We make radio-controlled toys, and the two toy chains that take most of our output reopen the price every year. For next Christmas they want a monster truck that transforms: at a button, the pickup body rises on a mechanism and the truck drives on like that. Price it as an upper-budget toy: cost comes right after safety. Plan on 50,000 a year. We mould and assemble ourselves, press and paint a little, and buy from the usual toy-trade suppliers: castings, turned parts, springs, stampings, formed sheet, rubber, electronics, packaging.

Body down, it has to fit 400 x 280 x 230 mm in the box. Body up, no taller than 400 mm, and 1.5 kg at most. The body should rise at least 130 mm within 4 s, stay level within 3 degrees, and stay put when the motor stops. It should do 8 km/h, climb a hard one-in-five ramp, cross a 12 mm door sill and turn inside a 1.5 m circle, also body up, without falling over. Kids will run it into a step at full speed with the body up, and press on its nose; allow 20 N there. Use is indoors and on dry pavement, with dust and hair but no water.

It must work with our 2.4 GHz handset and run 15 minutes on a 7.4 V two-cell lithium-ion pack, charged outside the truck. The driven wheels mount on standard 12 mm hexagons, and M4 nuts hold every wheel. The headlights work, no wire or aerial shows, and the body comes off by hand, but the battery only with a tool. It has to pass EN 71-1 and EN 62115, and small fingers near the moving parts worry me most.

The designer's answer:

Coordinates: x across, y toward the tail, z up from the ground under the front axle.

**1. What has to be lifted, and what hits it**
I budget 1.3 kg; the pieces add up to an estimated 1.36 kg (13.3 N), of which the body with its mount is 0.15 kg and the lifting member 0.19 kg. Lifting is easy. The hard cases are fingers, 20 N on the nose, and a step met at full speed with the body up.

**2. One closed arm, not scissors or a column**
- Scissors give the rise, but their bars close like shears on both sides.
- A single-stage telescopic column with 130 mm of stroke and 40 mm of overlap is 170 mm tall when shut. It would stand through the middle of the chassis, where battery and board must go, and up into the cab.
- One arm, 180 mm between hinges and swinging 80 degrees, lifts 180 x (1 - cos 80) = 149 mm. Its box section hides the link, switches and wires.

**3. Hinged near the front, folding backward**
Folding moves the body 177 mm aft. So the lower hinge stands 40 mm behind the front axle, and the body is carried near its tail. Folded, the tail ends just within the rear tyres. The price: folded, the nose sits about 41 mm behind the front axle, and the front arches match no wheel.

**4. Keeping the body level**
A steel link, pinned 18 mm from each hinge, makes a parallelogram. Its pins are set so that the linkage stays 50 degrees from flat at both ends, which leaves a lever of 18 x sin 50 = 13.8 mm. The nose is 176 mm from the upper hinge, so 0.1 mm of play becomes 1.3 mm there. The link therefore runs in bronze bushes, reamed after pressing to 6.03 and 4.03 mm. The bearing clearances add up to about 0.33 mm, or 1.4 degrees.

With 20 N on the nose the link carries 20 x 176 / 13.8 = 255 N. With its bow and crank that is about 100 MPa in the 3 x 10 mm S355 strip.

**5. Lifting, holding and giving way**
- Folded, the load is 0.15 x 9.81 x 0.177 + 0.19 x 9.81 x 0.089 = 0.43 N m. A torsion spring round the hinge winds up by those 80 degrees at about 5.2 N mm each, and roughly balances it there.
- A 260 motor drives a worm and three spur pairs: 30 x 5 x 3 x 4 = 1,800:1. At 8,000 rpm, 80 degrees take 3 s. With 2.2 mN m at the shaft (3.7 W at half efficiency) and a quarter of it surviving the gears, the arm could get 1.0 N m; I rate it at 0.6.
- A spur-only train has only its own drag to hold the arm. The worm's 4.9 degree lead holds if friction exceeds 0.086, and the spring leaves it little to hold.
- A toothed clutch on the last spindle slips near 1 N m: 23 N x 8.4 mm x tan(35 + 14) x 4 = 0.9 N m. Under the body, near the end of its descent, that is 5 to 6 N on a trapped finger; between arm and chassis, 50 mm from the hinge, it is about 20 N.
- A drum on the arm's foot and a hood on the chassis shut the gears in, with no gap over 3 mm.

**6. The step, with the body up**
The body alone brings 0.5 x 0.15 x 2.5² = 0.5 J. I estimate 6 N m at the hinge. The link's lower pin also runs in a slot in the arm's foot and stops it at 18 mm radius: 330 N, or 14 MPa on the 4 mm thick side. The margin round the slot is small.

**7. Rear drive inside the axle housing**
- A 380 motor at 12,000 rpm through 25:1 gives 480 rpm, and on 100 mm tyres 9 km/h.
- Two stages of 5:1 would need a last wheel some 50 mm across; the housing's bore is 35 mm. Three stages (4, 2.5, 2.5) fit.
- 18.5 W at 57 % through motor and gears gives 0.21 N m at the axle, or 4.2 N of thrust. The ramp needs 2.6 N plus 0.7 N of rolling drag.
- There is no differential. That saves gears, but pushes the nose wide in turns.

**8. Steering that survives knocks**
Both front wheels turn 25 degrees. A 130 motor works through 40:1 on a lever and tie rod. Each wheel's middle is 30 mm outside its kingpin, so a knock of 10 N puts 0.3 N m into the gears; a squeezed O-ring in the train slips first. A hairpin spring centres the wheels, and a peg in the floor trims them. At lock the spring takes 0.08 of the motor's 0.14 N m. The remaining 0.06 N m is only about what I estimate for the tyres' scrub at standstill.

**9. Battery, board and wires**
The pack (1,100 mAh, 70 x 38 x 20 mm) lies low behind a screwed door, with the board above it. At 4 A it lasts 16.5 minutes. Pack and switch share one 4-pole plug and the drive motor has a 2-pole one, so they can't be swapped. Arm wires pass close to both hinge axes, where they move least.

**10. Making, by family**
- Chassis, arm, cases, knuckle, rims: moulded ABS, with walls mostly of 1.5 to 2 mm and draft. In the tub, arm and knuckle the seams run through the main axes, so that those bores open as half rounds.
- Body: PVC sheet, vacuum formed to about 0.8 mm and trimmed. A 1.5 mm ABS moulding would weigh some 40 % more at the top of the arm.
- Guard, bracket and buffer: moulded PP, which bends and returns.
- Gears: acetal against nylon where both are plastic; the turned worm and the hobbed drive pinion are brass, pressed on their shafts.
- Steering knuckles, tie rod, wheel hubs and body posts: moulded nylon. Circuit board: FR4.
- Tyres: hollow TPE, stretched over keyed rims.
- Headed pins and stub axles: cold-headed steel. Rear axle: turned and cross-drilled C45. Link: stamped. Springs and clips: formed wire. Axle bushes: sintered bronze.
- Bought: motors, pack, switches, LEDs, plugs, link bushes, dowels, O-rings, nuts and 52 tapping screws.

**11. Assembly and service**
1. Load and close the drive and lift gearboxes.
2. Put trim peg, tie rod, knuckles and steering unit in the tub, then door nut, lift unit, rear drive and board.
3. Screw on front housing and deck.
4. Fill the arm's back half with switches, knuckle, link, sector and spring; put on the front half and screw it from behind.
5. Stand the arm in the housing, press in hinge shaft and link pin, and set the hood.
6. Plug in the harness; fit cover, carrier, guard and wheels.
7. Clip on the body; fit pack and door.

Four clips free the body; one captive screw frees the battery.

**12. Check against the brief**
- Folded 343 x 250 x 203 mm, or 216 mm high if the limit switch halts the arm 4 degrees early, within 400 x 280 x 230; raised height 352 of 400 mm: met.
- Mass: an estimated 1.36 of 1.5 kg, too close to call met; to be weighed with all wires and board parts.
- Rise in 3 s: 149 mm between the stops, and still 136 mm between the limit switches, against 130 mm in 4 s: met. Level: 1.4 degrees from clearances; flex to be tested. Holding without power: to be tested with greased gears.
- 9 km/h against 8: met by calculation. Ramp: thrust met; with the body up the rear tyres need a grip of about 3.3 / 6.8 = 0.5, to be tested.
- Sill: clearance met, as the lowest screw heads are 15.8 mm up; the climb itself, above all from a standstill, to be tested. With the rear wheels against the sill, that start asks a grip of about 0.86, and perhaps a softer tyre.
- Turning circle: about 1.3 m by geometry; to be tested because of the solid axle. Full lock at standstill is doubtful: the centring spring must be softened or the gearing lowered.
- Falling over: raised, the centre of gravity is about 92 mm up against a 95 mm half track, so it tips at about 1 g. Full speed on full lock asks 1.4 g. It slides only if grip is lower. So the controller must slow the truck to 1.5 m/s before and while it steers, unless the body is fully down (not in the model yet); full lock then asks 1.5² / (0.45 x 9.81) = 0.5 g: to be tested. Fully down, it tips at about 95 / 65 = 1.5 g, hardly above those 1.4 g, so a milder speed limit must be worked out there too.
- Step: to be tested; the stop slot is the weakest spot, and bending round it at 330 N must be worked out first. 20 N on the nose: link met (100 MPa against a yield of 355), plastic seats to be tested. Unless someone holds it, the raised truck tips forward first, at about 13.3 x 90 / 136 = 9 N, with its centre of gravity some 90 mm behind the front axle. Whether it may tip so is open, and the buyer must be asked; if not, that axle must move at least 46 mm forward.
- 15 minutes: to be tested; the sum leaves only 1.5 minutes, which a cold or aged pack can use up; cells of higher capacity would then be needed.
- 7.4 V pack, charging outside the truck (it unplugs), hexagons, M4 nuts, headlights, hidden wires, body and battery access: met. Handset pairing: to be tested. The aerial isn't drawn yet, and must stay under the cover.
- Dust and hair: closed, greased cases without seals; to be tested.
- EN 71-1, EN 62115: to be tested, first of all the space under the descending body and arm; if it traps a finger, the clutch must slip sooner.
- Cost: not costed. Parts, moulds and labour must be priced for 50,000 a year, against what an upper-budget toy may cost, before any mould is ordered.

design.py (build123d, millimetres) builds the pieces and their assembly, and ends with product, the parts list, where each made piece names the folder of its shop programs. Its other words: bodies: what moves as one, the first standing still; joins: how the copies of a body hold; joints: a tree, each at 0 in the pose drawn; holds_by: the pair that keeps a setting, or hand, or load; stops: copies that meet at the end of a range; loops: pins that close a linkage; couples: gears, screws, belts and cables; followers: pushed along until they touch; rolls: how it runs on the floor; springs: their two ends; cables: drawn only; order: each copy with the way it comes from, and how far; show: about six seconds of the product at work; along: threaded on before the wire is fixed; window: a spring in windows of both bodies; yearly: how many are made in a year; spec: the ratings, loads, sizes and flows of such a product; turn: leaves its place by turning; drives: what moves each axis; tools: tool points with their payload. Part 1 of 4:

FILE: design.py
from functools import cache
from math import acos, atan2, cos, degrees, dist, pi, radians, sin, sqrt, tan

from build123d import *

# Radio-controlled monster truck, raised. x across, y toward the tail, z up; the origin is on the floor under the front axle.

# ---- Moulding rules and fits
WALL, SKIN, CASE, RIB = 2, 1.8, 1.5, 1.1  # chassis, arm, gear cases; a rib at its tip
DRAFT, PIN_DRAFT = 1, 0.6
PLAY, SLIP, TIGHT = 0.2, 0.04, 0.05  # running, located and pressed fits, on the diameter
SCREW, SMALL_SCREW, PILOT, SMALL_PILOT = 2.6, 2.2, 2.1, 1.8  # tapping screws, and their holes at the mouth
SPIGOT, WELL_FLOOR = 1.2, 1.6  # a boss enters its well by SPIGOT and so locates the two halves
SEAT = SPIGOT + WELL_FLOOR  # from the seam to the screw's head

# ---- Wheels
TYRE_D, TYRE_W, TYRE_WALL, LUG_H, LUGS = 100, 49.5, 2, 2.2, 14
RIM_D, BEAD_D, BEAD_W, RIM_WALL, SPOKES = 78, 73, 2.4, 1.6, 6
RIM_EDGE, BEAD_Z = TYRE_W / 2 - 0.2, TYRE_W / 2 - 2
BEAD_GRIP, KEY_R, KEY_W = 0.8, 38, 4  # the beads are stretched by 2 %, and keyed to the rim
RIM_SOCKET, RIM_HUB = -9, 10  # floor of the hexagon and the nut's face, from the wheel's middle
HEX, AXLE_D, NUT_THREAD, NUT_PITCH = 12, 5, 4, 0.7  # 12 mm RC wheel hexagon, M4 wheel nuts
AXLE_Z, WHEELBASE, FRONT_X, REAR_X = TYRE_D / 2, 210, 95, 100

# ---- Chassis
HALF, NOSE, TAIL, FLOOR = 42.5, -32, 242, 20
INNER_FLOOR = FLOOR + WALL
DECK_FRONT, DECK_REAR, BAR_TOP, PAD_TOP, FOOT_GAP = 5, 59, 80, 84, 26
NOSE_RIBS, NOSE_RIB_W = (-23, 0, 23), 13.4
AXLE_TUBE_R, AXLE_TUBE_STEP, AXLE_TUBE_END = 19.5, 56, 70
COVER_TOP = 73.5
FRONT_SCREWS = [(s * x, y) for x, y in ((37, -27), (35, 49.5)) for s in (-1, 1)]
COVER_SCREWS = [(s * x, y) for x, y in ((34, 105), (30, 235.5)) for s in (-1, 1)]
DECK_SCREWS = [(-38, 16), (38, 16), *FRONT_SCREWS[2:]]
BAY_X, BAY_FRONT, BAY_REAR, BAY_TOP = 39.5, 122, 161, 44.3
PACK, PACK_X, PACK_Z = (70, 38, 20), -4, 24  # two-cell 7.4 V pack
PLUG, PLUG_PITCH, PLUG_X, BAY_WINDOW = (5.2, 20, 10.2), 5, 35.9, (33, 39, 134, 146)  # a mated XT30 pair, and the window that passes it
VENTS = [(-4, 26, y, y + 2.2) for y in (169, 173.5, 178, 182.5, 187)]  # under and over the drive motor
DOOR_TABS, DOOR_SCREW, DOOR_TOP, DOOR_GAP = (-22, 22), (0, 113), FLOOR + SKIN, 0.25
DOOR_THREAD, DOOR_SCREW_L, DOOR_WAIST, DOOR_CLIP = 3, 10, (2.3, 6), (2.3, 6, 0.6)  # a captive M3 screw: its waist, and its E-clip's groove, outside and thickness
DOOR_NUT, DOOR_NUT_Z, NUT_ROOF = (5.5, 2.4), 27, 30.5  # the M3 nut lies in a pocket that the lift case closes
ARM_LANE, LEFT_LANE, WIRE_COMBS = -24.8, -27.6, (58, 84)  # the wires' ways along the tub, and the ribs that hold them
BOARD, BOARD_CORNER, BOARD_HOLE, BOARD_Y, BOARD_Z = (60, 43, 1.6), 2, 2.7, 141.5, 50
BOARD_HOLES = [(x, y) for x in (-26, 26) for y in (-15.5, 15.5)]
# Sockets on the board: middle, pitch, poles
SOCKETS = {"steering": ((-16, -17.5), 2, 2), "arm": ((0, -17.5), 2, 5), "lift": ((16, -17.5), 2, 2), "supply": ((11.76, 8.1), 3.96, 4), "drive": ((-1.6, 8.1), 3.96, 2)}
SIDE_ENTRY = 5  # the two JST VH plugs lie flat and point to the tail: their wires' height over the board

# ---- Guard
GUARD_Y, GUARD_TOP, GUARD_LOW, TUBE = -78, 49, 26.5, 4.4
GUARD_KNEE, GUARD_TIP, GUARD_BAR = 87, 106, 78
LAMP_D, LAMP_Z, LAMP_PITCH = 13.4, 39, 27  # dummy lamps, moulded with the guard
GUARD_SCREWS = [(s * 19.7, 31) for s in (-1, 1)]
BRACKET_HALF, BRACKET_FRONT, BRACKET_TOP, BRACKET_RIBS = 32, -74, 34.5, (-25, 0, 25)
BRACKET_BUTT = [(NOSE + (AXLE_Z - z) * tan(radians(DRAFT)), z) for z in (FLOOR, BRACKET_TOP)]  # its walls and ribs bear on the tub's nose
BRACKET_SCREWS = [(-24, -27.2), (24, -27.2), (0, -9)]
BUFFER_HALF, BUFFER_REAR, BUFFER_Z, BUFFER_SCREWS = 40, -45, 37.5, [(-10, -49), (10, -49)]

# ---- Steering
KINGPIN_X, KINGPIN_D, KNUCKLE_H, STEER_ARM, STEER_PIN_D, LOCK, LOCK_X = 65, 4, 15, 15, 3.5, 25, 40.2
STUB_HEAD_X, STUB_NECK, ROD_Z, ROD_T = 59.5, 5.5, 44.9, 3
STEER_M, STEER_TEETH = 0.5, (10, 50, 10, 80)  # 40:1
STEER_GEAR = (-STEER_M * sum(STEER_TEETH[2:]) / 2, 0)
STEER_MOTOR = (STEER_GEAR[0], -STEER_M * sum(STEER_TEETH[:2]) / 2)
TRAY_Z, TRAY_TOP, LID_TOP, LID_NOSE, LEVER_Z = 48.2, 49.5, 60.6, 54.2, 49.8
STEER_RIGHT, STEER_REAR, CENTRING_LUG, LEVER_PIN_D = 24.5, 14.8, 8.5, 4
SAVER_RING, SAVER_SQUEEZE, SAVER_HUB_D, SAVER_Z, SAVER_W, SAVER_FLOOR = (6, 2), 0.2, 6.1, 53.8, 3, 0.8  # the soft O-ring slips at twice the motor's stall torque
STEER_SCREWS = [(-5, -19), (19, -17)]
TRIM, TRIM_D, TRIM_RANGE, TRIM_STOP, TRIM_SEAT, TRIM_RING = (16.5, 0), 8.2, 60, 8, 25, (8, 1.5)
RING_LEAD, RING_LEAD_ANGLE = 1, 20  # the lead-in for the trim's O-ring, on its gland and on the peg, to ISO 3601-2
RING_FLARE = RING_LEAD * tan(radians(RING_LEAD_ANGLE))
CENTRING_WIRE, CENTRING_R, CENTRING_TURNS, CENTRING_PITCH, CENTRING_LEG, CENTRING_Z = 0.9, 3.8, 4.5, 1, 20, 53.5
SWITCH, SWITCH_BODY, SWITCH_THROW, SWITCH_PITCH, SWITCH_PIN = (-3.75, -7), (12.7, 6.6, 5.4), 3.5, 4.7, (1.2, 0.6, 4)  # SS-12D: three pins underneath

# ---- Motors: can diameter, across flats, length, front boss, rear boss, shaft (each diameter and length)
MOTORS = {130: (20, 15, 25, (6, 1.6), (10, 2), (2, 9.5)), 260: (24, 18.3, 27, (6, 1.5), (10, 2), (2, 13)), 380: (28, 28, 38, (10, 2), (10, 3), (2.3, 11))}
MOTOR_HOLES = 16  # M2.5 holes in the 380's face


def socket_pins(name):
    (x, y), pitch, poles = SOCKETS[name]
    return [(x + (k - (poles - 1) / 2) * pitch, y) for k in range(poles)]


def polar(r, angle, at=(0, 0)):
    return at[0] + r * cos(radians(angle)), at[1] + r * sin(radians(angle))


def bearing_of(a, b):
    return degrees(atan2(b[1] - a[1], b[0] - a[0]))


def meeting(a, ra, b, rb, side):
    """The centre that lies ra from a and rb from b."""
    d = dist(a, b)
    return polar(ra, bearing_of(a, b) + side * degrees(acos((ra * ra + d * d - rb * rb) / (2 * ra * d))), a)


def centres(stage):
    return stage[0] * (stage[1] + stage[2]) / 2


# ---- Rear drive, 25:1. A stage: module, pinion's teeth, wheel's teeth. Centres are (y, z)
DRIVE_STAGES = ((0.6, 10, 40), (0.8, 12, 30), (1, 12, 30))
REAR_AXLE, DRIVE_MOTOR = (WHEELBASE, AXLE_Z), (179, 37.5)
DRIVE_FIRST = polar(centres(DRIVE_STAGES[0]), 90, DRIVE_MOTOR)
DRIVE_SECOND = meeting(DRIVE_FIRST, centres(DRIVE_STAGES[1]), REAR_AXLE, centres(DRIVE_STAGES[2]), -1)
DRIVE_SPLIT, DRIVE_DEPTH, MOTOR_CLOCK, PINION_L, PINION_BORE = -22, 14, -20, 4.6, 2.28
DRIVE_SCREWS, DRIVE_CORNER = [(201, 26.8), (226, 35), (226, 65), (168.4, 65)], 4.7
DRUM_R, DRUM_END, AXLE_SLEEVE_D, AXLE_SLEEVE_END = 19, 60, 16, 84
AXLE_BUSH, BUSH_BORE, AXLE_PINS, CROSS_HOLE, AXLE_GEAR_X = (9, 6, 12, 1.5), AXLE_D + 0.06, (-87.3, -19.5, 87.3), 1.98, -32.5
BUSH_KEY = (10.4, 1.6)  # two ribs keep each bush from turning, and the wheel hub keeps it in
MID_BEARING = (5, 8.5)  # a third bearing, beside the axle's gear: the lengths of its rim and hub

# ---- Arm
HINGE, ARM, FOLD = (40, 71), 180, 80
UPPER_HINGE = (HINGE[0], HINGE[1] + ARM)
SHAFT_CHAMFER, UPPER_PIN_D, UPPER_PIN = 0.5, 5, (-50, 55)
# Hinge shaft and lower link pin: head, knurled neck and point (each diameter and length), and where the head bears
SHAFT_D, SHAFT_L, LOWER_PIN_L, PIN_HEAD, PIN_NECK, PIN_POINT, PIN_HEAD_X = 6, 82, 48.2, (8, 1.5), (6.4, 3), (3.2, 2), 40.6
LOWER_PIN_D = 5.95  # the shank, which runs in the link's 6 mm bush
HINGE_TUBE_D, SEAT_WALL, PIN_BUTTRESS = 11, 4.6, (62, 66)
BUSH_D, BUSH_L, BUSH_LAND, BUSH_FLANGE, BUSH_X = 8.5, 13, 4, (11.5, 0.85), 25
# A drum on the arm's foot and a hood on the chassis shut the lift's gears in, with no gap over 3 mm
FOOT_DRUM_R, DRUM_LOW, HOOD_R, HOOD_X, HOOD_RIB_X, HOOD_END, HOOD_GAP, COVER_NOTCH = 28, -16, 27.9, (-14.1, 21.5), -2, 46, 0.7, 68.5
# The casing in steps: from and to along the arm, and the right half of its section (x, forward)
FOOT = (-21, 26, ((22, 19), (24.7, 16), (25, 0), (24.8, -10.5)))
SHIN = (22, 52, ((27, 22), (37.5, 15), (39.8, 9), (40, 0), (39.7, -15), (37, -18)))
TRUNK = (48, 132, ((31.5, 24.2), (52.3, 11), (52.5, 0), (52.3, -10), (41, -18)))
BAND = (128, 156, ((32.5, 25), (53.6, 11.5), (53.8, 0), (53.6, -10), (41.5, -18.3)))
CHEEK_IN, CHEEK_OUT, CHEEK_R = 31.5, 52.4, 24
OVALS, OVAL = (60, 88.5, 117), (20, 14, 2.5)
VENT_BARS = (101, 108, 115)
ARM_SCREWS = [(s * x, y) for x, y in ((32, 35), (45, 60), (45, 102), (45, 143)) for s in (-1, 1)]
LINK_OFFSET, LINK_ANGLE, LINK_BOW, LINK_W, LINK_T = 18, -40, 7.5, 10, 3
LINK_PIN_D, LINK_PIN_X, LINK_PLAY, TRIP_PIN, LINK_TAB = 4, (-37, -5), 0.03, (3, 20), 85
LINK_LOW_X, LINK_TOP_X, LINK_KINKS, LINK_BEND_R = -18.9, -35.3, (34, 142), 6
LINK_CRANK = ((-30, LINK_LOW_X), (LINK_KINKS[0], LINK_LOW_X), (LINK_KINKS[1], LINK_TOP_X), (ARM + 30, LINK_TOP_X))
LINK_REAR, LINK_FRONT = LINK_W / 2 - LINK_BOW, -LINK_W / 2 - LINK_BOW
LINK_OUTLINE = ((6.1, -6.1, 5.5), (6.1, 3, 6), (LINK_REAR, 15.2, 6), (LINK_REAR, ARM - 20, 6), (3.9, ARM - 2, 4), (3.9, ARM + 4.4, 4.6), (-4.5, ARM + 4.4, 4), (-10.7, ARM - 17, 10),
                (LINK_FRONT, ARM - 28, 10), (LINK_FRONT, 20.5, 6), (-8.7, 12, 10), (-5, -6.1, 5.5))
LINK_BUSHES = ((SHAFT_D, 8), (LINK_PIN_D, 5.5))  # bore and outside of the bush in each eye; once pressed in, each is reamed LINK_PLAY over its bore
LINK_HOLES = (((0, 0), LINK_BUSHES[0][1]), ((0, ARM), LINK_BUSHES[1][1]), ((-LINK_BOW, LINK_TAB), TRIP_PIN[0] - 0.02))  # reamed; the pin in the last trips the limit switches
TRIP_X = LINK_LOW_X + (LINK_TOP_X - LINK_LOW_X) * (LINK_TAB - LINK_KINKS[0]) / (LINK_KINKS[1] - LINK_KINKS[0]) - 2
LINK_PIN = polar(LINK_OFFSET, LINK_ANGLE)
STOP_WALL = 4  # the foot's slotted side, which stops the raised arm when the truck runs into a step
STOP_X = STOP_WALL - FOOT[2][2][0]
STOP_GUSSET = ((-24.8, 22.6), (STOP_X - 0.3, 22.6), (STOP_X - 0.3, 24), (-27.3, 54), (-28.4, 54))  # ties the foot's slotted side to the arm's back, beside the link
LIMIT_X, LIMIT_BODY, LIMIT_HOLES, LIMIT_RIBS = -10, (12.8, 6.5, 5.8), 6.5, (68, 102)
LIMIT_OUT, LIMIT_TRAVEL, LIMIT_PRESS = 2.7, 2.5, 1.5  # the plunger's height, its whole travel, and how far it is in at the arm's stop
ASSIST_WIRE, ASSIST_R, ASSIST_TURNS, ASSIST_PITCH, ASSIST_LEGS, ASSIST_X, ASSIST_REST = 1.7, 6.5, 6, 2.2, (19, 22), -10.5, 19
# A shoulder on the sector stands beside the top of the last coil, and keeps the spring's leg on the shank of the link's lower pin
ASSIST_PLAY = 0.4
ASSIST_SHOULDER = ASSIST_X + (ASSIST_TURNS - 0.25) * ASSIST_PITCH + ASSIST_WIRE / 2 + ASSIST_PLAY
# The assist spring's first leg points up the arm, and its last lies on the link's lower pin
ASSIST_START = LINK_ANGLE - degrees(acos((ASSIST_R + (ASSIST_WIRE + LOWER_PIN_D) / 2) / LINK_OFFSET))
ASSIST_STEPS = (ASSIST_LEGS[1], (360 * ASSIST_TURNS + 180 + ASSIST_START, ASSIST_R, ASSIST_PITCH), ASSIST_LEGS[0])

# ---- Lift drive, 1800:1
WORM_M, WORM_TEETH, WORM_D, WORM_L, WORM_CHAMFER, WORM_BORE = 0.6, 30, 7, 10, 0.5, 1.98
WORM_LEAD, WORM_TIP, WORM_ROOT, WORM_GAP = pi * WORM_M, WORM_D + 2 * WORM_M, WORM_D - 2.5 * WORM_M, 0.42
LIFT_STAGES = ((0.5, 11, 55), (0.8, 12, 36), (1.25, 10, 40))
CLUTCH = polar(centres(LIFT_STAGES[2]), -85, HINGE)
LIFT_FIRST = polar(centres(LIFT_STAGES[1]), -5, CLUTCH)
WORM_WHEEL = polar(centres(LIFT_STAGES[0]), -16, LIFT_FIRST)
WORM = (WORM_WHEEL[0], WORM_WHEEL[1] + (WORM_M * WORM_TEETH + WORM_D) / 2)
LIFT_SPLIT, LIFT_SIDES, LIFT_FACE, LIFT_ENDS, LIFT_ROOF = 1, (-14.1, 20.6), WORM[0] + 9.5, (23, 104), 53.3
LIFT_SCREWS, LIFT_LUGS = [(LIFT_ENDS[0] + 4.7, 26.8), (LIFT_ENDS[1] - 4.7, 26.8)], [(-19.5, 40), (26, 96)]
# Across the truck: each gear's left face, the step from its wheel to its pinion, and its right face
WORM_WHEEL_X, FIRST_LIFT_X, SECOND_LIFT_X, CLUTCH_PINION_X = (-8.2, -1.5, 3.5), (-8.2, -3.8, 6), (-2.4, 5.6), (5.6, 7.8, 18.8)
LIFT_PIN_X, LIFT_PIN_L, LIFT_PIN_D = -12.8, 32, (2, 3)  # the gears' pins reach from wall to wall
SECTOR_X, SECTOR_W, SECTOR_TEETH, SECTOR_SLEEVE_X, SECTOR_LUG = 8.3, 10, 11, -16.5, (8, 16.5, 8)  # the lug: from and to, ahead of the hinge, and its height
CLUTCH_D, CLUTCH_COLLAR, CLUTCH_ENDS, CLUTCH_CLIP = 4, (7, 1.2), (-13.9, 22.3), (3.2, 7, 0.6)
CLUTCH_TEETH, CLUTCH_RING, CLUTCH_RIDGE, CLUTCH_FLANK = 10, (6.5, 10.3), (0.6, 0.9), 35  # a ridge: its crest and height
CLUTCH_SPRING, CLUTCH_SEAT, WASHER_T = (1, 8.4, 11.5), 2.6, 0.8  # wire, outside, fitted length; its 23 N let the clutch slip at 1 N m on the arm
CLUTCH_WASHER_X = CLUTCH_SEAT - CLUTCH_SPRING[2] - WASHER_T

# ---- Knuckle, carrier and shell
KNUCKLE_HALF, KNUCKLE_R, NECK = 31, 23.5, 38
KNUCKLE_SCREWS, WIRE_HOLE, WIRE_HOLE_D = [(0, -9.5), (0, 12), (-20, 7.3)], (14.5, 3), 8  # the hole passes the lamps' plug
LAMP_PLUG, LAMP_PLUG_Y = (5.8, 16, 4.5), 10  # a mated 2-pole JST PH pair
CARRIER_SCREWS = [(x, y) for x in (-20, 20) for y in (-8, 16)]
CARRIER_Z, SILL_Z = UPPER_HINGE[1] + NECK, 286
SHELL_T, SHELL_NOSE, SHELL_TAIL, BUMPER_H, ROOF_H, BED_H, POST_PAD_H = 0.8, -135, 80, 17.5, 66, 28, 45.2  # the formed wall runs from 0.6 to 1; folded, the tail ends within the rear tyres
ARCHES, ARCH_R, ARCH_DROP = ((-80, 61.5), (WHEELBASE - ARM * sin(radians(FOLD)), 67)), 24, 7  # y and half width of each pair; folded, the rear pair lies over its wheels
GRILLE, OVERRIDERS, FOG_LAMP_X = ((0.6, 18.6), (19.8, 32.6), (33.8, 43.6)), (21, 38), 47
BEZEL_D, RELIEF, WING_RIDGE = 7, 0.7, ((35, -96), (44, -111), (46.5, -106), (46.5, -74), (41, -74))
HEADLAMPS, LED_Y, LED_SEAT = [(s * 47, h) for s in (-1, 1) for h in (23.5, 29.5)], -112, 3.1
POST_X, POST_Y, POST_L, POST_TIP, CLIP_WIRE = (20.5, 34), (-100, 46), 22, 4.2, 1
POSTS = [(s * x, y, SILL_Z + h - SHELL_T - POST_L) for x, y, h in zip(POST_X, POST_Y, (POST_PAD_H, BED_H)) for s in (-1, 1)]
POST_HOLE, LAMP_HOLE, CLIP_HOLE, CLIP_ROOM = 4.5, 4.5, CLIP_WIRE + 0.1, 1.1  # under each clip is room for the shell where it stays thickest
CLIP_Z = POST_L + CLIP_ROOM + CLIP_WIRE / 2


# ---- Sketches
def rect(x0, x1, y0, y1, r=0):
    with BuildSketch() as s:
        with Locations(((x0 + x1) / 2, (y0 + y1) / 2)):
            Rectangle(abs(x1 - x0), abs(y1 - y0))
        if r:
            fillet(s.vertices(), r)
    return s.sketch


def disc(at, d):
    with BuildSketch() as s:
        with Locations(at):
            Circle(d / 2)
    return s.sketch


def outline(*points):
    """A polygon; a third number rounds that corner."""
    if sum(a[0] * b[1] - b[0] * a[1] for a, b in zip(points, points[1:] + points[:1])) < 0:
        points = points[::-1]
    with BuildSketch() as s:
        Polygon(*[p[:2] for p in points], align=None)
        for p in points:
            if len(p) > 2:
                fillet(s.vertices().sort_by_distance((*p[:2], 0))[0], p[2])
    return s.sketch


def both_sides(points):
    """The outline whose right half is given."""
    return outline(*points, *[(-p[0], *p[1:]) for p in points[::-1] if p[0]])


def hull(*circles):
    """A taut band round circles (x, y, r), given anticlockwise."""
    pairs = list(zip(circles, circles[1:] + circles[:1]))
    normals = [bearing_of(a, b) - degrees(acos((a[2] - b[2]) / dist(a[:2], b[:2]))) for a, b in pairs]
    with BuildSketch() as s:
        with BuildLine():
            for (a, b), before, n in zip(pairs, normals[-1:] + normals[:-1], normals):
                ThreePointArc(*[polar(a[2], t, a) for t in (before, before + (n - before) % 360 / 2, n)])
                Line(polar(a[2], n, a), polar(b[2], n, b))
        make_face()
    return s.sketch


def inset(sketch, by):
    with BuildSketch() as s:
        add(sketch)
        if by:
            offset(amount=-by, kind=Kind.INTERSECTION)
    return s.sketch


def backlash(m):
    return round(0.08 * m + 0.03, 2)


def tip_diameter(m, z, shift):
    return m * (z + 2 + 2 * shift) - 0.06


def gear(m, z, shift=0, teeth=None):
    """20 degree involute teeth, the first on +x; with teeth, a sector of so many."""
    r, alpha = m * z / 2, radians(20)
    base, tip, root = r * cos(alpha), tip_diameter(m, z, shift) / 2, r - m * (1.25 - shift)
    involute = lambda a: tan(a) - a
    half = lambda q: degrees((m * (pi / 2 + 2 * shift * tan(alpha)) - backlash(m)) / (2 * r) + involute(alpha) - involute(acos(min(base / q, 1))))
    low = base if base > root + 0.1 else root
    flank = [(q, half(q)) for q in (low, low + 0.45 * (tip - low), tip)]
    with BuildSketch() as s:
        with BuildLine():
            for k in range(teeth or z):
                a = 360 * k / z
                for side in (-1, 1):
                    ThreePointArc(*[polar(q, a + side * h) for q, h in flank])
                    if low > root:
                        Line(polar(root, a + side * flank[0][1]), polar(low, a + side * flank[0][1]))
                Line(polar(tip, a - flank[2][1]), polar(tip, a + flank[2][1]))
                if k + 1 == teeth:
                    Polyline(polar(root, a + flank[0][1]), (0, 0), polar(root, -flank[0][1]))
                else:
                    Line(polar(root, a + flank[0][1]), polar(root, a + 360 / z - flank[0][1]))
        make_face()
    return s.sketch


def shift_of(stage):
    """Small pinions are shifted out, and their wheels in by as much."""
    return 0.35 if stage[1] < 12 else 0.3


def pinion_of(stage):
    return gear(stage[0], stage[1], shift_of(stage))


def wheel_of(stage, teeth=None):
    return gear(stage[0], stage[2], -shift_of(stage), teeth)


def meshing(at, teeth, angle, other, other_teeth):
    """The angle at which the other gear's gaps face this one's teeth."""
    line = bearing_of(at, other)
    return line + 180 - (0.5 - (line - angle) * teeth / 360) * 360 / other_teeth


# ---- Features of the piece that is being built
def pad(sketch, z0, z1, draft=DRAFT, mode=Mode.ADD, past=0, within=None):
    """An extrusion that has the sketch's size at z0 and tapers toward z1; it may begin past z0."""
    way, solids = (1 if z1 > z0 else -1), []
    for face in sketch.faces():
        solid = Solid.extrude(Pos(0, 0, z0 - way * past) * face, (0, 0, z1 - z0 + way * past))
        if draft:
            solid = solid.draft([f for f in solid.faces() if abs(f.normal_at().Z) < 0.01], Plane((0, 0, z0), z_dir=(0, 0, way)), draft)
        solids += (solid & within).solids() if within else [solid]
    add(solids, mode=mode)


def pocket(sketch, z0, z1, draft=DRAFT):
    pad(sketch, z0, z1, draft, Mode.SUBTRACT)


def rib(x0, x1, y0, y1, root, tip, within=None):
    """A rib that has these sizes at its tip."""
    pad(rect(x0, x1, y0, y1), tip, root, -PIN_DRAFT, within=within)


def pegs(points, d, z0, z1, draft=PIN_DRAFT, mode=Mode.ADD, within=None):
    """Round pegs, d across at z0, that taper toward z1."""
    h = abs(z1 - z0)
    axes = [Plane((*p[:2], z0), x_dir=(1, 0, 0), z_dir=(0, 0, z1 - z0)) for p in points]
    solids = [Solid.make_cone(d / 2, d / 2 - h * tan(radians(draft)), h, a) if draft else Solid.make_cylinder(d / 2, h, a) for a in axes]
    add([s for p in solids for s in (p & within).solids()] if within else solids, mode=mode)


def holes(points, d, z0, z1, draft=0):
    pegs(points, d, z0, z1, draft, Mode.SUBTRACT)


def bore(d, z0, z1, land=6):
    """A bore on the z axis: straight for a land in the middle, and drafted toward both ends."""
    low, high = (z0 + z1 - land) / 2, (z0 + z1 + land) / 2
    holes([(0, 0)], d, low, high)
    for start, end in ((low, z0), (high, z1)):
        holes([(0, 0)], d, start, end, -PIN_DRAFT)


def ties(points, reach, half, root, tip, within=None):
    """Webs that join bosses to the wall; reach is (x, y) from each boss into that wall."""
    for x, y in points:
        rib(*(sorted((x, x + reach[0])) if reach[0] else (x - half, x + half)), *(sorted((y, y + reach[1])) if reach[1] else (y - half, y + half)), root, tip, within)


def rod(a, b, d, mode=Mode.ADD):
    add(Solid.make_cylinder(d / 2, dist(a, b), Plane(a, z_dir=Vector(b) - Vector(a))), mode=mode)


def turned(*profile, mode=Mode.ADD):
    """A profile (r, z) revolved about z."""
    revolve(Plane.XZ * outline(*profile), Axis.Z, mode=mode)


def across(sketch, x0, x1, mode=Mode.ADD):
    """A side view (y, z) extruded along x."""
    extrude(Plane.YZ.offset(x0) * sketch, x1 - x0, dir=(1, 0, 0), mode=mode)


def bosses(points, root, tip, screw=SCREW, through=False, within=None, depth=None):
    """Screw bosses with cored pilot holes and a lead-in."""
    way = 1 if tip > root else -1
    pegs(points, 2 * screw, tip, root, -PIN_DRAFT, within=within)
    holes(points, PILOT if screw == SCREW else SMALL_PILOT, tip, tip - way * depth if depth else root - way * 3 * through, PIN_DRAFT)
    holes(points, screw, tip, tip - way * 0.5, 35)


def wells(points, face, seam, screw=SCREW, spigot=SPIGOT, within=None):
    """Hollow posts from an outer face to the seam: a socket for the boss, a floor, and the screw's head sunk behind it."""
    way = 1 if seam > face else -1
    pegs(points, 2 * screw + 3.2, seam, face + way, -PIN_DRAFT, within=within)
    holes(points, 2 * screw + 0.6, seam - way * (spigot + WELL_FLOOR), face - way * 2, -PIN_DRAFT)
    holes(points, screw + 0.3, seam, face)
    if spigot:
        holes(points, 2 * screw + PLAY, seam - way * spigot, seam, -5)


def two_arcs(a, leaving, b, arriving):
    """Two tangent arcs from a to b."""
    along, bend = (b - a).dot(leaving + arriving), 2 * (1 - leaving.dot(arriving))
    reach = (sqrt(along ** 2 + bend * (b - a).dot(b - a)) - along) / bend
    first = Edge.make_tangent_arc(a, leaving, (a + b + (leaving - arriving) * reach) / 2)
    return [first, Edge.make_tangent_arc(first @ 1, first % 1, b)]


def wire_path(steps):
    """The centre line of a bent wire that starts at the origin along +x and bends toward +y. Steps: a length, or (angle, radius[, pitch]); a negative angle bends the other way."""
    at, heading, edges = Vector(0, 0, 0), Vector(1, 0, 0), []
    for step in steps:
        if isinstance(step, tuple):
            angle, r, *pitch = step
            centre, start, first = at + Vector(0, 0, 1).cross(heading) * (r if angle > 0 else -r), at, heading
            spans, slope = round(angle / 100) if pitch else 1, sum(pitch) / (2 * pi * r)
            for k in range(1, spans + 1):
                turn = angle * k / spans
                end = centre + (start - centre).rotate(Axis.Z, turn) + (0, 0, sum(pitch) * turn / 360)
                way = (first.rotate(Axis.Z, turn) + (0, 0, slope * (k < spans))).normalized()
                edges += two_arcs(at, heading, end, way) if pitch else [Edge.make_tangent_arc(at, heading, end)]
                at, heading = end, way
        else:
            edges.append(Edge.make_line(at, at := at + heading * step))
    return Wire(edges)


def bent_wire(d, steps):
    with BuildPart() as p:
        with BuildSketch(Plane.YZ):
            Circle(d / 2)
        sweep(path=wire_path(steps))
    return p.part


# ---- Wheels: axis z, outer face up
def tread(grow):
    """The tyre's outer section (r, z), grown or shrunk."""
    crown, wall = TYRE_D / 2 - LUG_H + grow, TYRE_W / 2 - 0.3 + grow
    half = ((crown, 8, 44 + grow), (crown - 2.6, wall, 4.5 + grow), (30, wall))
    return Plane.XZ * outline(*half, *[(r, -z, *rest) for r, z, *rest in half[::-1]])


def make_tyre():
    heart = ((-4.8, 0), (-1.2, 5.4), (2.6, 5.4), (4.2, 2.8), (1.6, 0), (4.2, -2.8), (2.6, -5.4), (-1.2, -5.4))
    bar = ((9.4, 18.2), (8.2, 11.2), (5.2, 7), (-2.8, 4.1), (-4, 5.8), (2, 11.4), (3.7, 19))
    block = ((-6.6, 19.4), (-1.2, 19), (-1.2, TYRE_W / 2 + 0.4), (-6.6, TYRE_W / 2 + 0.4))
    lugs = [(heart, 180 / LUGS), *[([(v, side * u) for v, u in shape], 0) for shape in (bar, block) for side in (-1, 1)]]
    with BuildPart() as p:
        revolve(tread(0), Axis.Z)
        with PolarLocations(0, LUGS):
            add([Solid.extrude((Plane.YZ.offset(RIM_D / 2 + 3) * outline(*shape)).face(), (10, 0, 0)).rotate(Axis.Z, turn) for shape, turn in lugs])
        revolve(tread(LUG_H), Axis.Z, mode=Mode.INTERSECT)
        revolve(tread(-TYRE_WALL), Axis.Z, mode=Mode.SUBTRACT)
        holes([(0, 0)], RIM_D + PLAY, -TYRE_W, TYRE_W)
        for s in (-1, 1):  # beads
            turned((BEAD_D / 2 - BEAD_GRIP, s * (BEAD_Z - BEAD_W)), (RIM_D / 2 + 1.5, s * (BEAD_Z - BEAD_W)), (RIM_D / 2 + 2.5, s * BEAD_Z), (BEAD_D / 2 - BEAD_GRIP, s * BEAD_Z))
        pocket(rect(-KEY_R, KEY_R, -KEY_W / 2, KEY_W / 2), -BEAD_Z, BEAD_Z, 0)
    return p.part


def make_rim():
    edge, barrel, disc_z = RIM_EDGE, BEAD_D / 2, RIM_HUB - 2.4
    inner = BEAD_Z - BEAD_W
    grooves = ((RIM_D / 2, edge), (RIM_D / 2, BEAD_Z + 0.4), (barrel, BEAD_Z + 0.1), (barrel, inner - 0.1), (RIM_D / 2 - 0.5, inner - 0.4), (RIM_D / 2 - 0.5, inner - 1.6), (barrel - 0.2, inner - 1.9))
    with BuildPart() as p:
        turned(*grooves, *[(r, -z) for r, z in grooves[::-1]], (barrel - RIM_WALL + 0.3, -edge), (barrel - RIM_WALL - 0.2, disc_z), (AXLE_D / 2, disc_z), (AXLE_D / 2, RIM_HUB), (barrel - RIM_WALL - 0.2, RIM_HUB), (barrel - RIM_WALL + 0.1, edge))
        for s in (-1, 1):
            pad(rect(-KEY_R, KEY_R, -KEY_W / 2, KEY_W / 2) - disc((0, 0), BEAD_D - 1), s * (inner - 0.6), s * (BEAD_Z + 0.6), 0)
        # Spokes, windows and hub
        turned((7.4, RIM_HUB), (10, RIM_HUB), (9.4, 19), (7.8, 19))
        for k in range(SPOKES):
            pocket(Rot(0, 0, 360 * (k + 0.5) / SPOKES) * outline((14, -2.4, 1.5), (31.5, -11, 3), (31.5, 11, 3), (14, 2.4, 1.5)), RIM_HUB, disc_z, 3)
        with BuildPart(mode=Mode.PRIVATE) as spoke:
            rib(9, barrel - 1, -0.8, 0.8, RIM_HUB, 23)
            extrude(Plane.XZ * outline((8, 16), (barrel, 22.5), (barrel, 25), (8, 25)), 3, both=True, mode=Mode.SUBTRACT)
        with PolarLocations(0, SPOKES):
            add(spoke.part)
        pegs([(0, 0)], 16.4, RIM_SOCKET - 4.7, disc_z, -PIN_DRAFT)
        with BuildSketch(mode=Mode.PRIVATE) as socket:
            RegularPolygon((HEX + PLAY) / 2, 6, major_radius=False)
        pocket(socket.sketch, RIM_SOCKET, RIM_SOCKET - 4.7, -PIN_DRAFT)
        with BuildSketch(mode=Mode.PRIVATE) as cored:
            Circle(6.8)
            Circle(4.4, mode=Mode.SUBTRACT)
            for a in (0, 60, 120):
                Rectangle(20, 1.4, rotation=a, mode=Mode.SUBTRACT)
        pocket(cored.sketch, RIM_HUB, RIM_SOCKET + 2, PIN_DRAFT)
        bore(AXLE_D + 0.15, RIM_SOCKET, RIM_HUB, 10)
    return p.part


# ---- Chassis
def axle_tube(x, z_way):
    """One half of both front axle housings, with the kingpins' seats; z_way is -1 on the tub and 1 on the front housing."""
    section = lambda r, w: hull((0, AXLE_Z, r - w), (STEER_ARM - 0.5, AXLE_Z, 10 - w))
    with BuildPart() as p:
        for w, mode in ((0, Mode.ADD), (WALL, Mode.SUBTRACT)):
            across(section(AXLE_TUBE_R, w), x - w, AXLE_TUBE_STEP - w, mode)
            loft([Plane.YZ.offset(AXLE_TUBE_STEP - w) * section(AXLE_TUBE_R - 0.6, w), Plane.YZ.offset(AXLE_TUBE_END + 1) * section(AXLE_TUBE_R - 2, w)], ruled=True, mode=mode)
        pocket(rect(AXLE_TUBE_STEP + 0.5, 80, -30, -7), AXLE_Z, AXLE_Z + z_way * 21, 1)
        pad(outline((x - 1, -25), (AXLE_TUBE_END, -25), (AXLE_TUBE_END, 30), (x - 1, 30)), AXLE_Z, AXLE_Z + z_way * 21, mode=Mode.INTERSECT)
        pegs([(KINGPIN_X, 0)], 8, AXLE_Z + z_way * (KNUCKLE_H + 0.15), AXLE_Z + z_way * 18.6, -3)
        holes([(KINGPIN_X, 0)], KINGPIN_D + PLAY, AXLE_Z, AXLE_Z + z_way * 21)
        mirror(about=Plane.YZ)
    return p.part


def drum_notches():
    """The tub and the cover clamp the rear axle housings between them."""
    for s in (-1, 1):
        r = DRUM_R - (abs(s * (HALF - WALL - 0.6) - DRIVE_SPLIT) - DRIVE_DEPTH) * tan(radians(PIN_DRAFT))
        rod((s * 38.5, *REAR_AXLE), (s * (HALF + 1), *REAR_AXLE), 2 * r + 0.06, Mode.SUBTRACT)


def door_plan(w):
    """The battery door's opening, with an ear for the screw in the middle of its front."""
    return inset(both_sides(((BAY_X, BAY_REAR, 1), (BAY_X, BAY_FRONT - 2.5, 1), (9, BAY_FRONT - 2.5), (5.5, DOOR_SCREW[1] - 5.5, 3))), w)


def hexagon(at, flats):
    with BuildSketch() as s:
        with Locations(at):
            RegularPolygon(flats / 2, 6, major_radius=False)
    return s.sketch


def trim_gland():
    """Its straight bore squeezes the trim's O-ring by a fifth, under a lead-in with rounded edges."""
    r, outside = TRIM_D / 2 + 0.8 * TRIM_RING[1], 7.1
    with BuildPart() as p:
        turned((r, INNER_FLOOR), (outside, INNER_FLOOR), (outside, TRIM_SEAT), (r + RING_FLARE, TRIM_SEAT, 0.2), (r, TRIM_SEAT - RING_LEAD, 0.5))
    return Pos(*TRIM) * p.part


def make_tub():
    with BuildPart() as p:
        pad(rect(-HALF, HALF, NOSE, TAIL, 3), AXLE_Z, FLOOR)
        fillet(p.edges().group_by(Axis.Z)[0], 2)
        for s in (-1, 1):  # corner posts
            pad(rect(s * 34, s * (HALF - 0.3), NOSE - 6, NOSE + 1.5, 1), AXLE_Z, FLOOR + 4)
            pocket(rect(s * 36.2, s * (HALF - 2.5), NOSE - 3.9, NOSE - 0.2), FLOOR + 4, AXLE_Z - WALL, PIN_DRAFT)
        # Frame of the nose panel
        pad(rect(-29, 29, NOSE - 1.2, NOSE + 1), AXLE_Z, 41.5, 2)
        pad(rect(-26, 26, NOSE - 0.5, NOSE + 1), 41.5, 37, 2)
        pocket(rect(-HALF + WALL, HALF - WALL, NOSE + WALL, TAIL - WALL, 1.5), AXLE_Z, INNER_FLOOR)
        add(axle_tube(HALF - WALL + 0.3, -1))
        for s in (-1, 1):  # openings for the tie rod
            across(hull((0, AXLE_Z, AXLE_TUBE_R - WALL), (STEER_ARM - 0.5, AXLE_Z, 10 - WALL)), *sorted((s * (HALF - WALL - 0.8), s * (HALF + 1))), Mode.SUBTRACT)
        drum_notches()
        for s in (-1, 1):  # the tie rod lies on these, and its lugs stop against them at full lock
            rib(s * LOCK_X, s * (LOCK_X + 1.7), 6, 21, 32, ROD_Z - 0.1)
        # Battery bay, open underneath
        extrude(Plane.YZ * outline((BAY_FRONT - CASE, INNER_FLOOR), (BAY_REAR + CASE, INNER_FLOOR), (BAY_REAR + CASE - 0.4, BAY_TOP + CASE), (BAY_FRONT - CASE + 0.4, BAY_TOP + CASE)), HALF - 1, both=True)
        pad(both_sides(((HALF - 1, BAY_FRONT), (HALF - 1, BAY_FRONT - 4.3), (10, BAY_FRONT - 4.3), (6.8, DOOR_SCREW[1] - 7.3))), INNER_FLOOR, DOOR_TOP + SKIN)  # the door lies flush, against this ledge
        pocket(rect(-BAY_X, BAY_X, BAY_FRONT, BAY_REAR, 1), FLOOR, BAY_TOP)
        pocket(door_plan(0), FLOOR, DOOR_TOP)
        pegs([DOOR_SCREW], 9.6, NUT_ROOF - 0.2, DOOR_TOP + SKIN, -DRAFT)
        pocket(hexagon(DOOR_SCREW, DOOR_NUT[0] + 0.1), DOOR_NUT_Z, NUT_ROOF, -PIN_DRAFT)
        holes([DOOR_SCREW], DOOR_CLIP[1] + 0.5, DOOR_TOP, DOOR_TOP + 1.2)
        holes([DOOR_SCREW], DOOR_THREAD + 0.3, DOOR_TOP, DOOR_NUT_Z)
        for x in DOOR_TABS:
            pocket(rect(x - 5, x + 5, BAY_REAR - 1.5, BAY_REAR + 3), BAY_TOP + CASE, INNER_FLOOR)
        pocket(rect(*BAY_WINDOW, 0.5), BAY_TOP + CASE, BAY_TOP, 0)
        rib(PLUG_X - PLUG[0] / 2 - 0.4 - RIB, PLUG_X - PLUG[0] / 2 - 0.4, BOARD_Y - PLUG[1] / 2, BOARD_Y + PLUG[1] / 2, BAY_TOP + 0.5, PACK_Z)
        for s in (-1, 1):  # a niche for the plug, which comes out downward with the pack
            rib(BAY_X - 1.8, BAY_X + 0.5, BOARD_Y + s * (PLUG[1] / 2 + 0.3), BOARD_Y + s * (PLUG[1] / 2 + 0.3 + RIB), BAY_TOP + 0.5, PACK_Z)
            rib(BAY_X - 1.8, BAY_X + 0.5, BOARD_Y + s * 8.8, BOARD_Y + s * (PLUG[1] / 2 + 0.5), BAY_TOP + 0.5, PACK_Z + PLUG[2] + 0.2)
        bosses([(x, BOARD_Y + y) for x, y in BOARD_HOLES], BAY_TOP + CASE, BOARD_Z, SMALL_SCREW, through=True)
        # Wells and bosses
        ties(COVER_SCREWS[2:], (0, 5), 3.4, INNER_FLOOR, AXLE_Z)
        wells(FRONT_SCREWS + COVER_SCREWS, FLOOR, AXLE_Z)
        wells(STEER_SCREWS, FLOOR, TRAY_Z)
        for points, height in ((BRACKET_SCREWS, 7), (LIFT_LUGS, 8)):
            pegs(points, 2 * SCREW, FLOOR + height, INNER_FLOOR, -PIN_DRAFT)
            holes(points, PILOT, *(FLOOR, FLOOR + height)[::-1 if points is LIFT_LUGS else 1], PIN_DRAFT)
        pegs([STEER_MOTOR], 13.4, INNER_FLOOR, TRAY_Z - MOTORS[130][2], 0)  # the steering motor stands on this ring
        holes([STEER_MOTOR], MOTORS[130][4][0] + PLAY, TRAY_Z - MOTORS[130][2], INNER_FLOOR - 0.9)
        add(trim_gland())
        holes([TRIM], TRIM_D + PLAY, FLOOR, INNER_FLOOR)
        pegs([polar(TRIM_STOP, s * (TRIM_RANGE + 16), TRIM) for s in (-1, 1)], 2.4, INNER_FLOOR, TRIM_SEAT + 2, 0)
        for vent in VENTS:
            pocket(rect(*vent), FLOOR, INNER_FLOOR, 3)
        for y in WIRE_COMBS:
            rib(LEFT_LANE - 2.6, ARM_LANE + 2.2, y, y + RIB, INNER_FLOOR, 41)
            for x, slot in ((ARM_LANE, 1), (LEFT_LANE, 1.6)):
                pocket(rect(x - slot / 2, x + slot / 2, y - 1, y + 2), 32.5, 41, -PIN_DRAFT)
        # Ribs that locate the lift and drive cases and stiffen the floor
        for y, out in zip(LIFT_ENDS, (-1, 1)):
            rib(-10, 14, y + out * 0.15, y + out * (0.15 + CASE), INNER_FLOOR, NUT_ROOF - 0.5)
        for x in (DRIVE_SPLIT - DRIVE_DEPTH - 0.3 - RIB, DRIVE_SPLIT + DRIVE_DEPTH + 0.3):
            rib(x, x + RIB, 203, 222, INNER_FLOOR, 29)
        for y in (198, 212, 226):
            rib(DRIVE_SPLIT + DRIVE_DEPTH + 0.8, HALF - 1.5, y, y + RIB, INNER_FLOOR, 27)
        for y in (30, 90):
            for s in (-1, 1):
                rib(s * 29, s * (HALF - 1.5), y, y + RIB, INNER_FLOOR, 28)
    return p.part


def nose(w, proud=0):
    """Side view of the front housing, w inside its skin; proud for its three ribs."""
    top = HINGE[1]
    if proud:
        return inset(outline((NOSE - 1.8, AXLE_Z - 5), (NOSE - 1.4, 65, 2.4), (DECK_FRONT - 0.1 + 3 * w, top + 1 + 0.55 * w), (DECK_FRONT + 3 * w, AXLE_Z - 5)), w)
    return inset(outline((NOSE - 0.1, AXLE_Z - 5), (NOSE + 0.25, 62.8, 9), (DECK_FRONT, top), (DECK_REAR + 6, top), (DECK_REAR + 6, AXLE_Z - 5)), w)


@cache
def housing_body(w):
    with BuildPart() as p:
        pad(rect(-HALF + w, HALF - w, NOSE - 5, DECK_REAR - w), AXLE_Z, 80, past=3 * (0 < w < WALL))
        across(nose(w), -HALF - 1, HALF + 1, Mode.INTERSECT)
        if not w:
            fillet([e for e in p.edges() if abs(e.center().X) > 40 and e.center().Y < DECK_FRONT - 1 and e.center().Z > AXLE_Z + 1], 1.5)
        for x in NOSE_RIBS:
            with BuildPart(mode=Mode.PRIVATE) as block:
                pad(rect(x - NOSE_RIB_W / 2 + w, x + NOSE_RIB_W / 2 - w, NOSE - 5, DECK_FRONT - 0.2 - w), AXLE_Z, 80)
                across(nose(w, proud=1), -HALF, HALF, Mode.INTERSECT)
            add(block.part)
    return p.part


def pin_seat(at, s, d):
    """The stepped bore of a headed pin that enters from side s: the head is sunk, the neck is gripped, and the shank slips."""
    head, neck, r, inner = (PIN_HEAD[0] + PLAY) / 2, (PIN_NECK[0] - TIGHT) / 2, (d + SLIP) / 2, PIN_HEAD_X - FOOT_GAP
    with BuildPart() as p:
        turned((0, -10), (head, -10), (head, 0), (neck + 0.3, 0), (neck, 0.3), (neck, inner - SEAT_WALL - 0.3), (r, inner - SEAT_WALL), (r, inner + 0.5), (0, inner + 0.5))
    return side(s * PIN_HEAD_X, at, flip=s > 0) * p.part

def make_front_housing():
    with BuildPart() as p:
        add(housing_body(0))
        add(housing_body(WALL), mode=Mode.SUBTRACT)
        add(axle_tube(HALF - WALL + 0.3, 1))
        tube = extrude(Plane.YZ * hull((0, AXLE_Z, AXLE_TUBE_R - 1), (STEER_ARM - 0.5, AXLE_Z, 9)), HALF + 2, both=True, mode=Mode.PRIVATE)
        for s in (-1, 1):  # the side walls run on through the axle housings
            rib(s * (HALF - 1.2), s * (HALF + 0.2), -AXLE_TUBE_R, 25, HINGE[1], AXLE_Z, within=tube)
        for s in (-1, 1):  # walls beside the arm's foot, tied to the screws: they carry the hinge and the link's pin
            rib(s * (FOOT_GAP + 0.2), s * (FOOT_GAP + SEAT_WALL), DECK_FRONT + 1 if s > 0 else 24, DECK_REAR - 1, HINGE[1] - 1, AXLE_Z)
            rib(s * (FOOT_GAP + 2), s * (HALF - 1.2), FRONT_SCREWS[2][1] - 2, FRONT_SCREWS[2][1] + 1, HINGE[1] - 1, AXLE_Z)
        pocket(rect(-FOOT_GAP, FOOT_GAP, 20, DECK_REAR + 3), HINGE[1] - WALL, HINGE[1], -DRAFT)
        pocket(rect(-FOOT_GAP - 0.1, FOOT_GAP + 0.1, DECK_REAR - 4, DECK_REAR + 3), AXLE_Z, HINGE[1] - WALL, 0.5)
        for s in (-1, 1):  # tubes for the hinge shaft
            with BuildPart():
                rod((s * FOOT_GAP, *HINGE), (s * HALF, *HINGE), HINGE_TUBE_D)
                pad(rect(s * (FOOT_GAP + 0.1), s * (HALF - 0.4), 20, 60), HINGE[1], HINGE[1] + 8, 0.5, Mode.INTERSECT, past=8)
        rib(0.8 - HALF, PIN_NECK[1] - PIN_HEAD_X, FRONT_SCREWS[2][1], DECK_REAR - 1, HINGE[1] - 1, AXLE_Z)  # grips the lower pin's neck
        pad(rect(-FOOT_GAP - SEAT_WALL - 0.3, -FOOT_GAP - 0.2, DECK_REAR - 0.6, PIN_BUTTRESS[0]), AXLE_Z, PIN_BUTTRESS[1], PIN_DRAFT)  # backs that pin against the link's pull
        pocket(rect(SWITCH[0] - 7, SWITCH[0] + 7, SWITCH[1] - 2.85, SWITCH[1] + 2.85), 65, 75, -DRAFT)
        for y, above in ((-3.6, 0.1), (4.5, 1.5)):  # ledges over the switch and the slider's lip
            pocket(rect(SWITCH[0] - 6.8, SWITCH[0] + 6.8, SWITCH[1], SWITCH[1] + y), 64, LID_TOP + SWITCH_BODY[2] + above)
        # Bosses, and the seats of the hinge shaft and the link's lower pin
        for x, y in FRONT_SCREWS[:2]:
            rib(x - x / abs(x) * (SCREW - 0.1), x * 1.2, NOSE, y + SCREW - 0.1, 66, AXLE_Z, within=housing_body(WALL / 2))
        bosses(FRONT_SCREWS[:2], 66, AXLE_Z - SPIGOT, within=housing_body(WALL / 2), depth=10.5)
        bosses(FRONT_SCREWS[2:], HINGE[1] - WALL, AXLE_Z - SPIGOT, depth=7.5)
        holes(DECK_SCREWS[2:], SMALL_PILOT, HINGE[1], HINGE[1] - 7.5, PIN_DRAFT)  # into the same bosses, from above
        bosses(DECK_SCREWS[:2], HINGE[1] - WALL, HINGE[1] - 7, SMALL_SCREW, through=True)
        add([pin_seat(HINGE, 1, SHAFT_D), pin_seat(LOWER_PIN, -1, LOWER_PIN_D)], mode=Mode.SUBTRACT)
        rod((-HALF - 1, *HINGE), (1 - FOOT_GAP, *HINGE), SHAFT_D + SLIP, Mode.SUBTRACT)
    return p.part


def deck_body(w):
    z = HINGE[1]
    with BuildPart() as p:
        pad(rect(-HALF + w, HALF - w, DECK_FRONT + w, DECK_REAR - w, 3 - w), z, BAR_TOP - w, 2)
        if not w:
            fillet(p.edges().group_by(Axis.Z)[-1], 2)
        for s in (-1, 1):
            with BuildPart(mode=Mode.PRIVATE) as block:
                pad(rect(s * (FOOT_GAP - 2 + w), s * (HALF - 0.5 - w), DECK_FRONT + 4 + w, DECK_REAR - 2.5 - w, 3.5 - w), BAR_TOP - 2.5 - w, PAD_TOP - w, 4)
                if not w:
                    chamfer(block.edges().group_by(Axis.Z)[-1], 0.8)
            add(block.part)
        pocket(rect(-FOOT_GAP - w, FOOT_GAP + w, 20 - w, DECK_REAR + 5), z, PAD_TOP + 1, -DRAFT)
    return p.part


def make_deck():
    with BuildPart() as p:
        add(deck_body(0))
        add(deck_body(SKIN), mode=Mode.SUBTRACT)
        for s in (-1, 1):
            pocket(rect(s * 29.5, s * 37.5, 22, 43, 2.5), PAD_TOP, PAD_TOP - 0.6, 10)
        wells(DECK_SCREWS, PAD_TOP - 0.3, HINGE[1], SMALL_SCREW, spigot=0)
        rod((-HALF - 1, *HINGE), (HALF + 1, *HINGE), HINGE_TUBE_D + 0.1, Mode.SUBTRACT)
    return p.part


def cover_height(y):
    """The cover's slope lies just under the folded arm."""
    return 55.2 + (y - DECK_REAR) * tan(radians(90 - FOLD))


def cover_body(w):
    front, knee = DECK_REAR - 5, DECK_REAR + (COVER_TOP - cover_height(DECK_REAR)) * tan(radians(FOLD))
    with BuildPart() as p:
        pad(outline((-HALF + w, DECK_REAR + 0.2 + w), (HALF - w, DECK_REAR + 0.2 + w), (HALF - w, TAIL - w, 3 - w + 0.5), (-HALF + w, TAIL - w, 3 - w + 0.5)), AXLE_Z, COVER_TOP + 2)
        across(inset(outline((front, 40), (front, cover_height(front)), (knee, COVER_TOP), (TAIL - 12, COVER_TOP), (TAIL + 4, COVER_TOP - 10), (TAIL + 4, 40)), w), -HALF - 1, HALF + 1, Mode.INTERSECT)
    return p.part


def make_chassis_cover():
    with BuildPart() as p:
        add(cover_body(0))
        fillet([e for e in p.edges() if abs(e.center().X) > 38 and e.bounding_box().min.Z > AXLE_Z + 1], 1.5)
        add(cover_body(SKIN), mode=Mode.SUBTRACT)
        pocket(rect(-FOOT_GAP, FOOT_GAP, DECK_REAR - 5, COVER_NOTCH) + rect(-FOOT_GAP - SEAT_WALL - 0.7, 0, DECK_REAR - 5, PIN_BUTTRESS[0] + 0.4), AXLE_Z, 60)
        drum_notches()
        for vent in VENTS:
            pocket(rect(*vent), COVER_TOP, COVER_TOP - SKIN, 3)
        bosses(COVER_SCREWS[:2], 62.4, AXLE_Z - SPIGOT, depth=12)
        bosses(COVER_SCREWS[2:], 72, AXLE_Z - SPIGOT, within=cover_body(SKIN / 2).fuse(Pos(0, TAIL - 8, AXLE_Z) * Solid.make_box(80, 8, 4, Plane((-40, -3, -3)))), depth=17.5)
        rib(DRIVE_SPLIT - 10, DRIVE_SPLIT + 10, DRIVE_FIRST[0] - RIB / 2, DRIVE_FIRST[0] + RIB / 2, COVER_TOP - 1, DRIVE_SCREWS[-1][1] + DRIVE_CORNER + 0.05)  # holds the drive case down
    return p.part


def make_gear_hood():
    """x toward the tail, y up, z across from its rib. The rib's fork sits on the link's lower pin, and the foot is caught between cover and lift case."""
    y, z = LOWER_PIN
    edge, lip, r = COVER_NOTCH - 0.3, COVER_NOTCH + 3.5, (LOWER_PIN_D + 0.1) / 2
    under = lambda at: cover_height(at) - SKIN / sin(radians(FOLD)) - 0.05
    foot = lambda y0: outline((y0 - 1.5, LIFT_ROOF + 1), (67.5, LIFT_ROOF + 0.05), (lip, LIFT_ROOF + 0.05), (lip, under(lip)), (edge, under(edge)), (edge, cover_height(edge)), (y0, cover_height(y0)))
    fan = outline(HINGE, polar(60, -36, HINGE), polar(60, HOOD_END, HINGE))
    arc = (disc(HINGE, 2 * HOOD_R + 0.4) - disc(HINGE, 2 * (HOOD_R - CASE) - 0.4)) & fan
    web = (outline((y - 1.5, z - r - 1.9), (66, z - r - 1.9), (80, HINGE[1]), polar(40, HOOD_END - 3, HINGE), polar(20, HOOD_END - 3, HINGE), (y + 1, HINGE[1]), (y - 1.5, z + r + 3)) & disc(HINGE, 2 * HOOD_R - 1)) - disc(LOWER_PIN, 2 * r)
    with BuildPart() as p:
        for s, end in zip(SIDES, HOOD_X):
            pad(arc, 0, end - HOOD_RIB_X, PIN_DRAFT)
            pad(foot(63), 0, end - HOOD_RIB_X, PIN_DRAFT)
            pad(foot(64.6) & rect(60, edge, 50, 60), 0, s * (FOOT_GAP - 0.3) - HOOD_RIB_X, PIN_DRAFT)  # beside the hood, the foot lies behind the drum
            pad(web - outline((y, z - r), (y, z + r), (y - 3, z + r + 0.8), (y - 3, z - r - 0.8)), 0, s, 0)
    return p.part


def make_battery_door():
    leg = BAY_REAR - DOOR_GAP
    with BuildPart() as p:
        pad(door_plan(DOOR_GAP), DOOR_TOP, FLOOR, 6)
        for x in DOOR_TABS:
            across(outline((leg - 1.7, DOOR_TOP), (leg, DOOR_TOP), (leg, INNER_FLOOR + 0.1), (BAY_REAR + 2.3, INNER_FLOOR + 0.1), (BAY_REAR + 2.1, INNER_FLOOR + 1.6), (leg - 1.6, INNER_FLOOR + 1.6)), x - 4, x + 4)
        for y in (BAY_FRONT + 8, BOARD_Y, BAY_REAR - 8):
            rib(-BAY_X + 1, BAY_X - 1, y - RIB / 2, y + RIB / 2, DOOR_TOP, PACK_Z)
        rib(-32, 32, BAY_FRONT + 0.8, BAY_FRONT + 0.8 + RIB, DOOR_TOP, PACK_Z + 3)  # stiffens the front edge, in the pack's rounded corner
        holes([DOOR_SCREW], DOOR_THREAD + 0.1, FLOOR, DOOR_TOP)
    return p.part


# ---- Guard: x across, y up from the floor, z forward
def make_guard():
    frame = ((GUARD_KNEE, GUARD_TOP), (GUARD_TIP, GUARD_TOP + 3), (GUARD_TIP, GUARD_LOW + 11.5), (GUARD_KNEE, GUARD_LOW))
    lamps = [((k - 1.5) * LAMP_PITCH, LAMP_Z) for k in range(4)]
    back = -(BRACKET_FRONT - GUARD_Y)
    with BuildPart() as lamp:
        with BuildSketch(Plane.XZ):
            with BuildLine():
                Polyline((0, 5.4), (0, -3), (LAMP_D / 2 - 0.2, -3), (LAMP_D / 2, 0), (LAMP_D / 2 - 0.1, 2.6), (LAMP_D / 2 - 0.9, 2.6))
                TangentArc((0, 5.4), (LAMP_D / 2 - 0.9, 2.6), tangent=(1, 0))
            make_face()
        revolve(axis=Axis.Z)
    with BuildPart() as p:
        with BuildLine(mode=Mode.PRIVATE) as path:
            FilletPolyline((0, GUARD_TOP), *frame, (0, GUARD_LOW), radius=3)
        with BuildSketch(Plane((0, GUARD_TOP, 0), x_dir=(0, 0, 1), z_dir=(1, 0, 0))):
            Circle(TUBE / 2)
        sweep(path=path.wire())
        rod((GUARD_BAR, GUARD_LOW, 0), (GUARD_BAR, GUARD_TOP, 0), TUBE - 0.3)
        for x, _ in lamps[2:]:
            rod((x, GUARD_LOW, 0), (x, GUARD_TOP, 0), TUBE - 0.4)
        mirror(about=Plane.YZ)
        with Locations(*lamps):
            add(lamp.part)
        holes(lamps, LAMP_D - 3.6, -3, 2, 5)
        # Scalloped lip of the skid
        lip = both_sides(((43, GUARD_LOW - 1), (31, GUARD_LOW - 6.8, 8))) - [disc((x, GUARD_LOW - 12.6), 15) for x in (-18, 0, 18)]
        pad(lip, 0, 1.2, 0)
        pad(lip, 0, -1.2, 0)
        pegs(GUARD_SCREWS, 6.8, 0, back)
        pegs(GUARD_SCREWS, 6.8, 0, 1)
        holes(GUARD_SCREWS, 4.6, back + 2, 4, -DRAFT)
        holes(GUARD_SCREWS, SMALL_SCREW + 0.3, back, 0)
    return p.part


def bracket_body(w):
    under, ((low, _), (high, top)) = FLOOR - WALL, BRACKET_BUTT
    with BuildPart() as p:
        pad(rect(-BRACKET_HALF + w, BRACKET_HALF - w, BRACKET_FRONT + w, NOSE + 5), top, under + w)
        across(outline((BRACKET_FRONT - 1, 23.5 + w), (-52, under + w), (low + w, under + w), (low + w, FLOOR + w), (high + w, top), (BRACKET_FRONT - 1, top)), -40, 40, Mode.INTERSECT)
    return p.part


def make_guard_bracket():
    under, top = FLOOR - WALL, BRACKET_TOP
    with BuildPart() as p:
        add(bracket_body(0))
        add(bracket_body(WALL), mode=Mode.SUBTRACT)
        pad(both_sides(((BRACKET_HALF - 2.5, NOSE - 1), (BRACKET_HALF - 2.5, -23, 3), (4, -4, 3))), FLOOR, under, 0)
        for x, z in GUARD_SCREWS:
            pad(rect(x - 2.1, x + 2.1, BRACKET_FRONT + 1, BRACKET_FRONT + 8), top, 23.1, -PIN_DRAFT)
            rod((x, BRACKET_FRONT - 1, z), (x, BRACKET_FRONT + 7, z), SMALL_PILOT, Mode.SUBTRACT)
        wells(BUFFER_SCREWS, under, BUFFER_Z - 2)
        for x in BRACKET_RIBS:
            rib(x - 0.7, x + 0.7, BRACKET_FRONT + 1, NOSE + 2, under, top - 1, within=bracket_body(0))
        holes(BRACKET_SCREWS, SCREW + 0.3, under, FLOOR)
    return p.part


def make_guard_spring():
    """An oval buffer between the guard's lamps and the chassis."""
    front = GUARD_Y + 3
    r, top = (BUFFER_REAR - front) / 2, BUFFER_Z + 5
    oval = lambda w: hull((-BUFFER_HALF + r, front + r, r - w), (BUFFER_HALF - r, front + r, r - w))
    with BuildPart() as p:
        pad(oval(0), BUFFER_Z, top)
        pocket(oval(WALL), BUFFER_Z, top, -DRAFT)
        bosses(BUFFER_SCREWS, top + 0.8, BUFFER_Z - 2 - SPIGOT, depth=7.5)
    return p.part
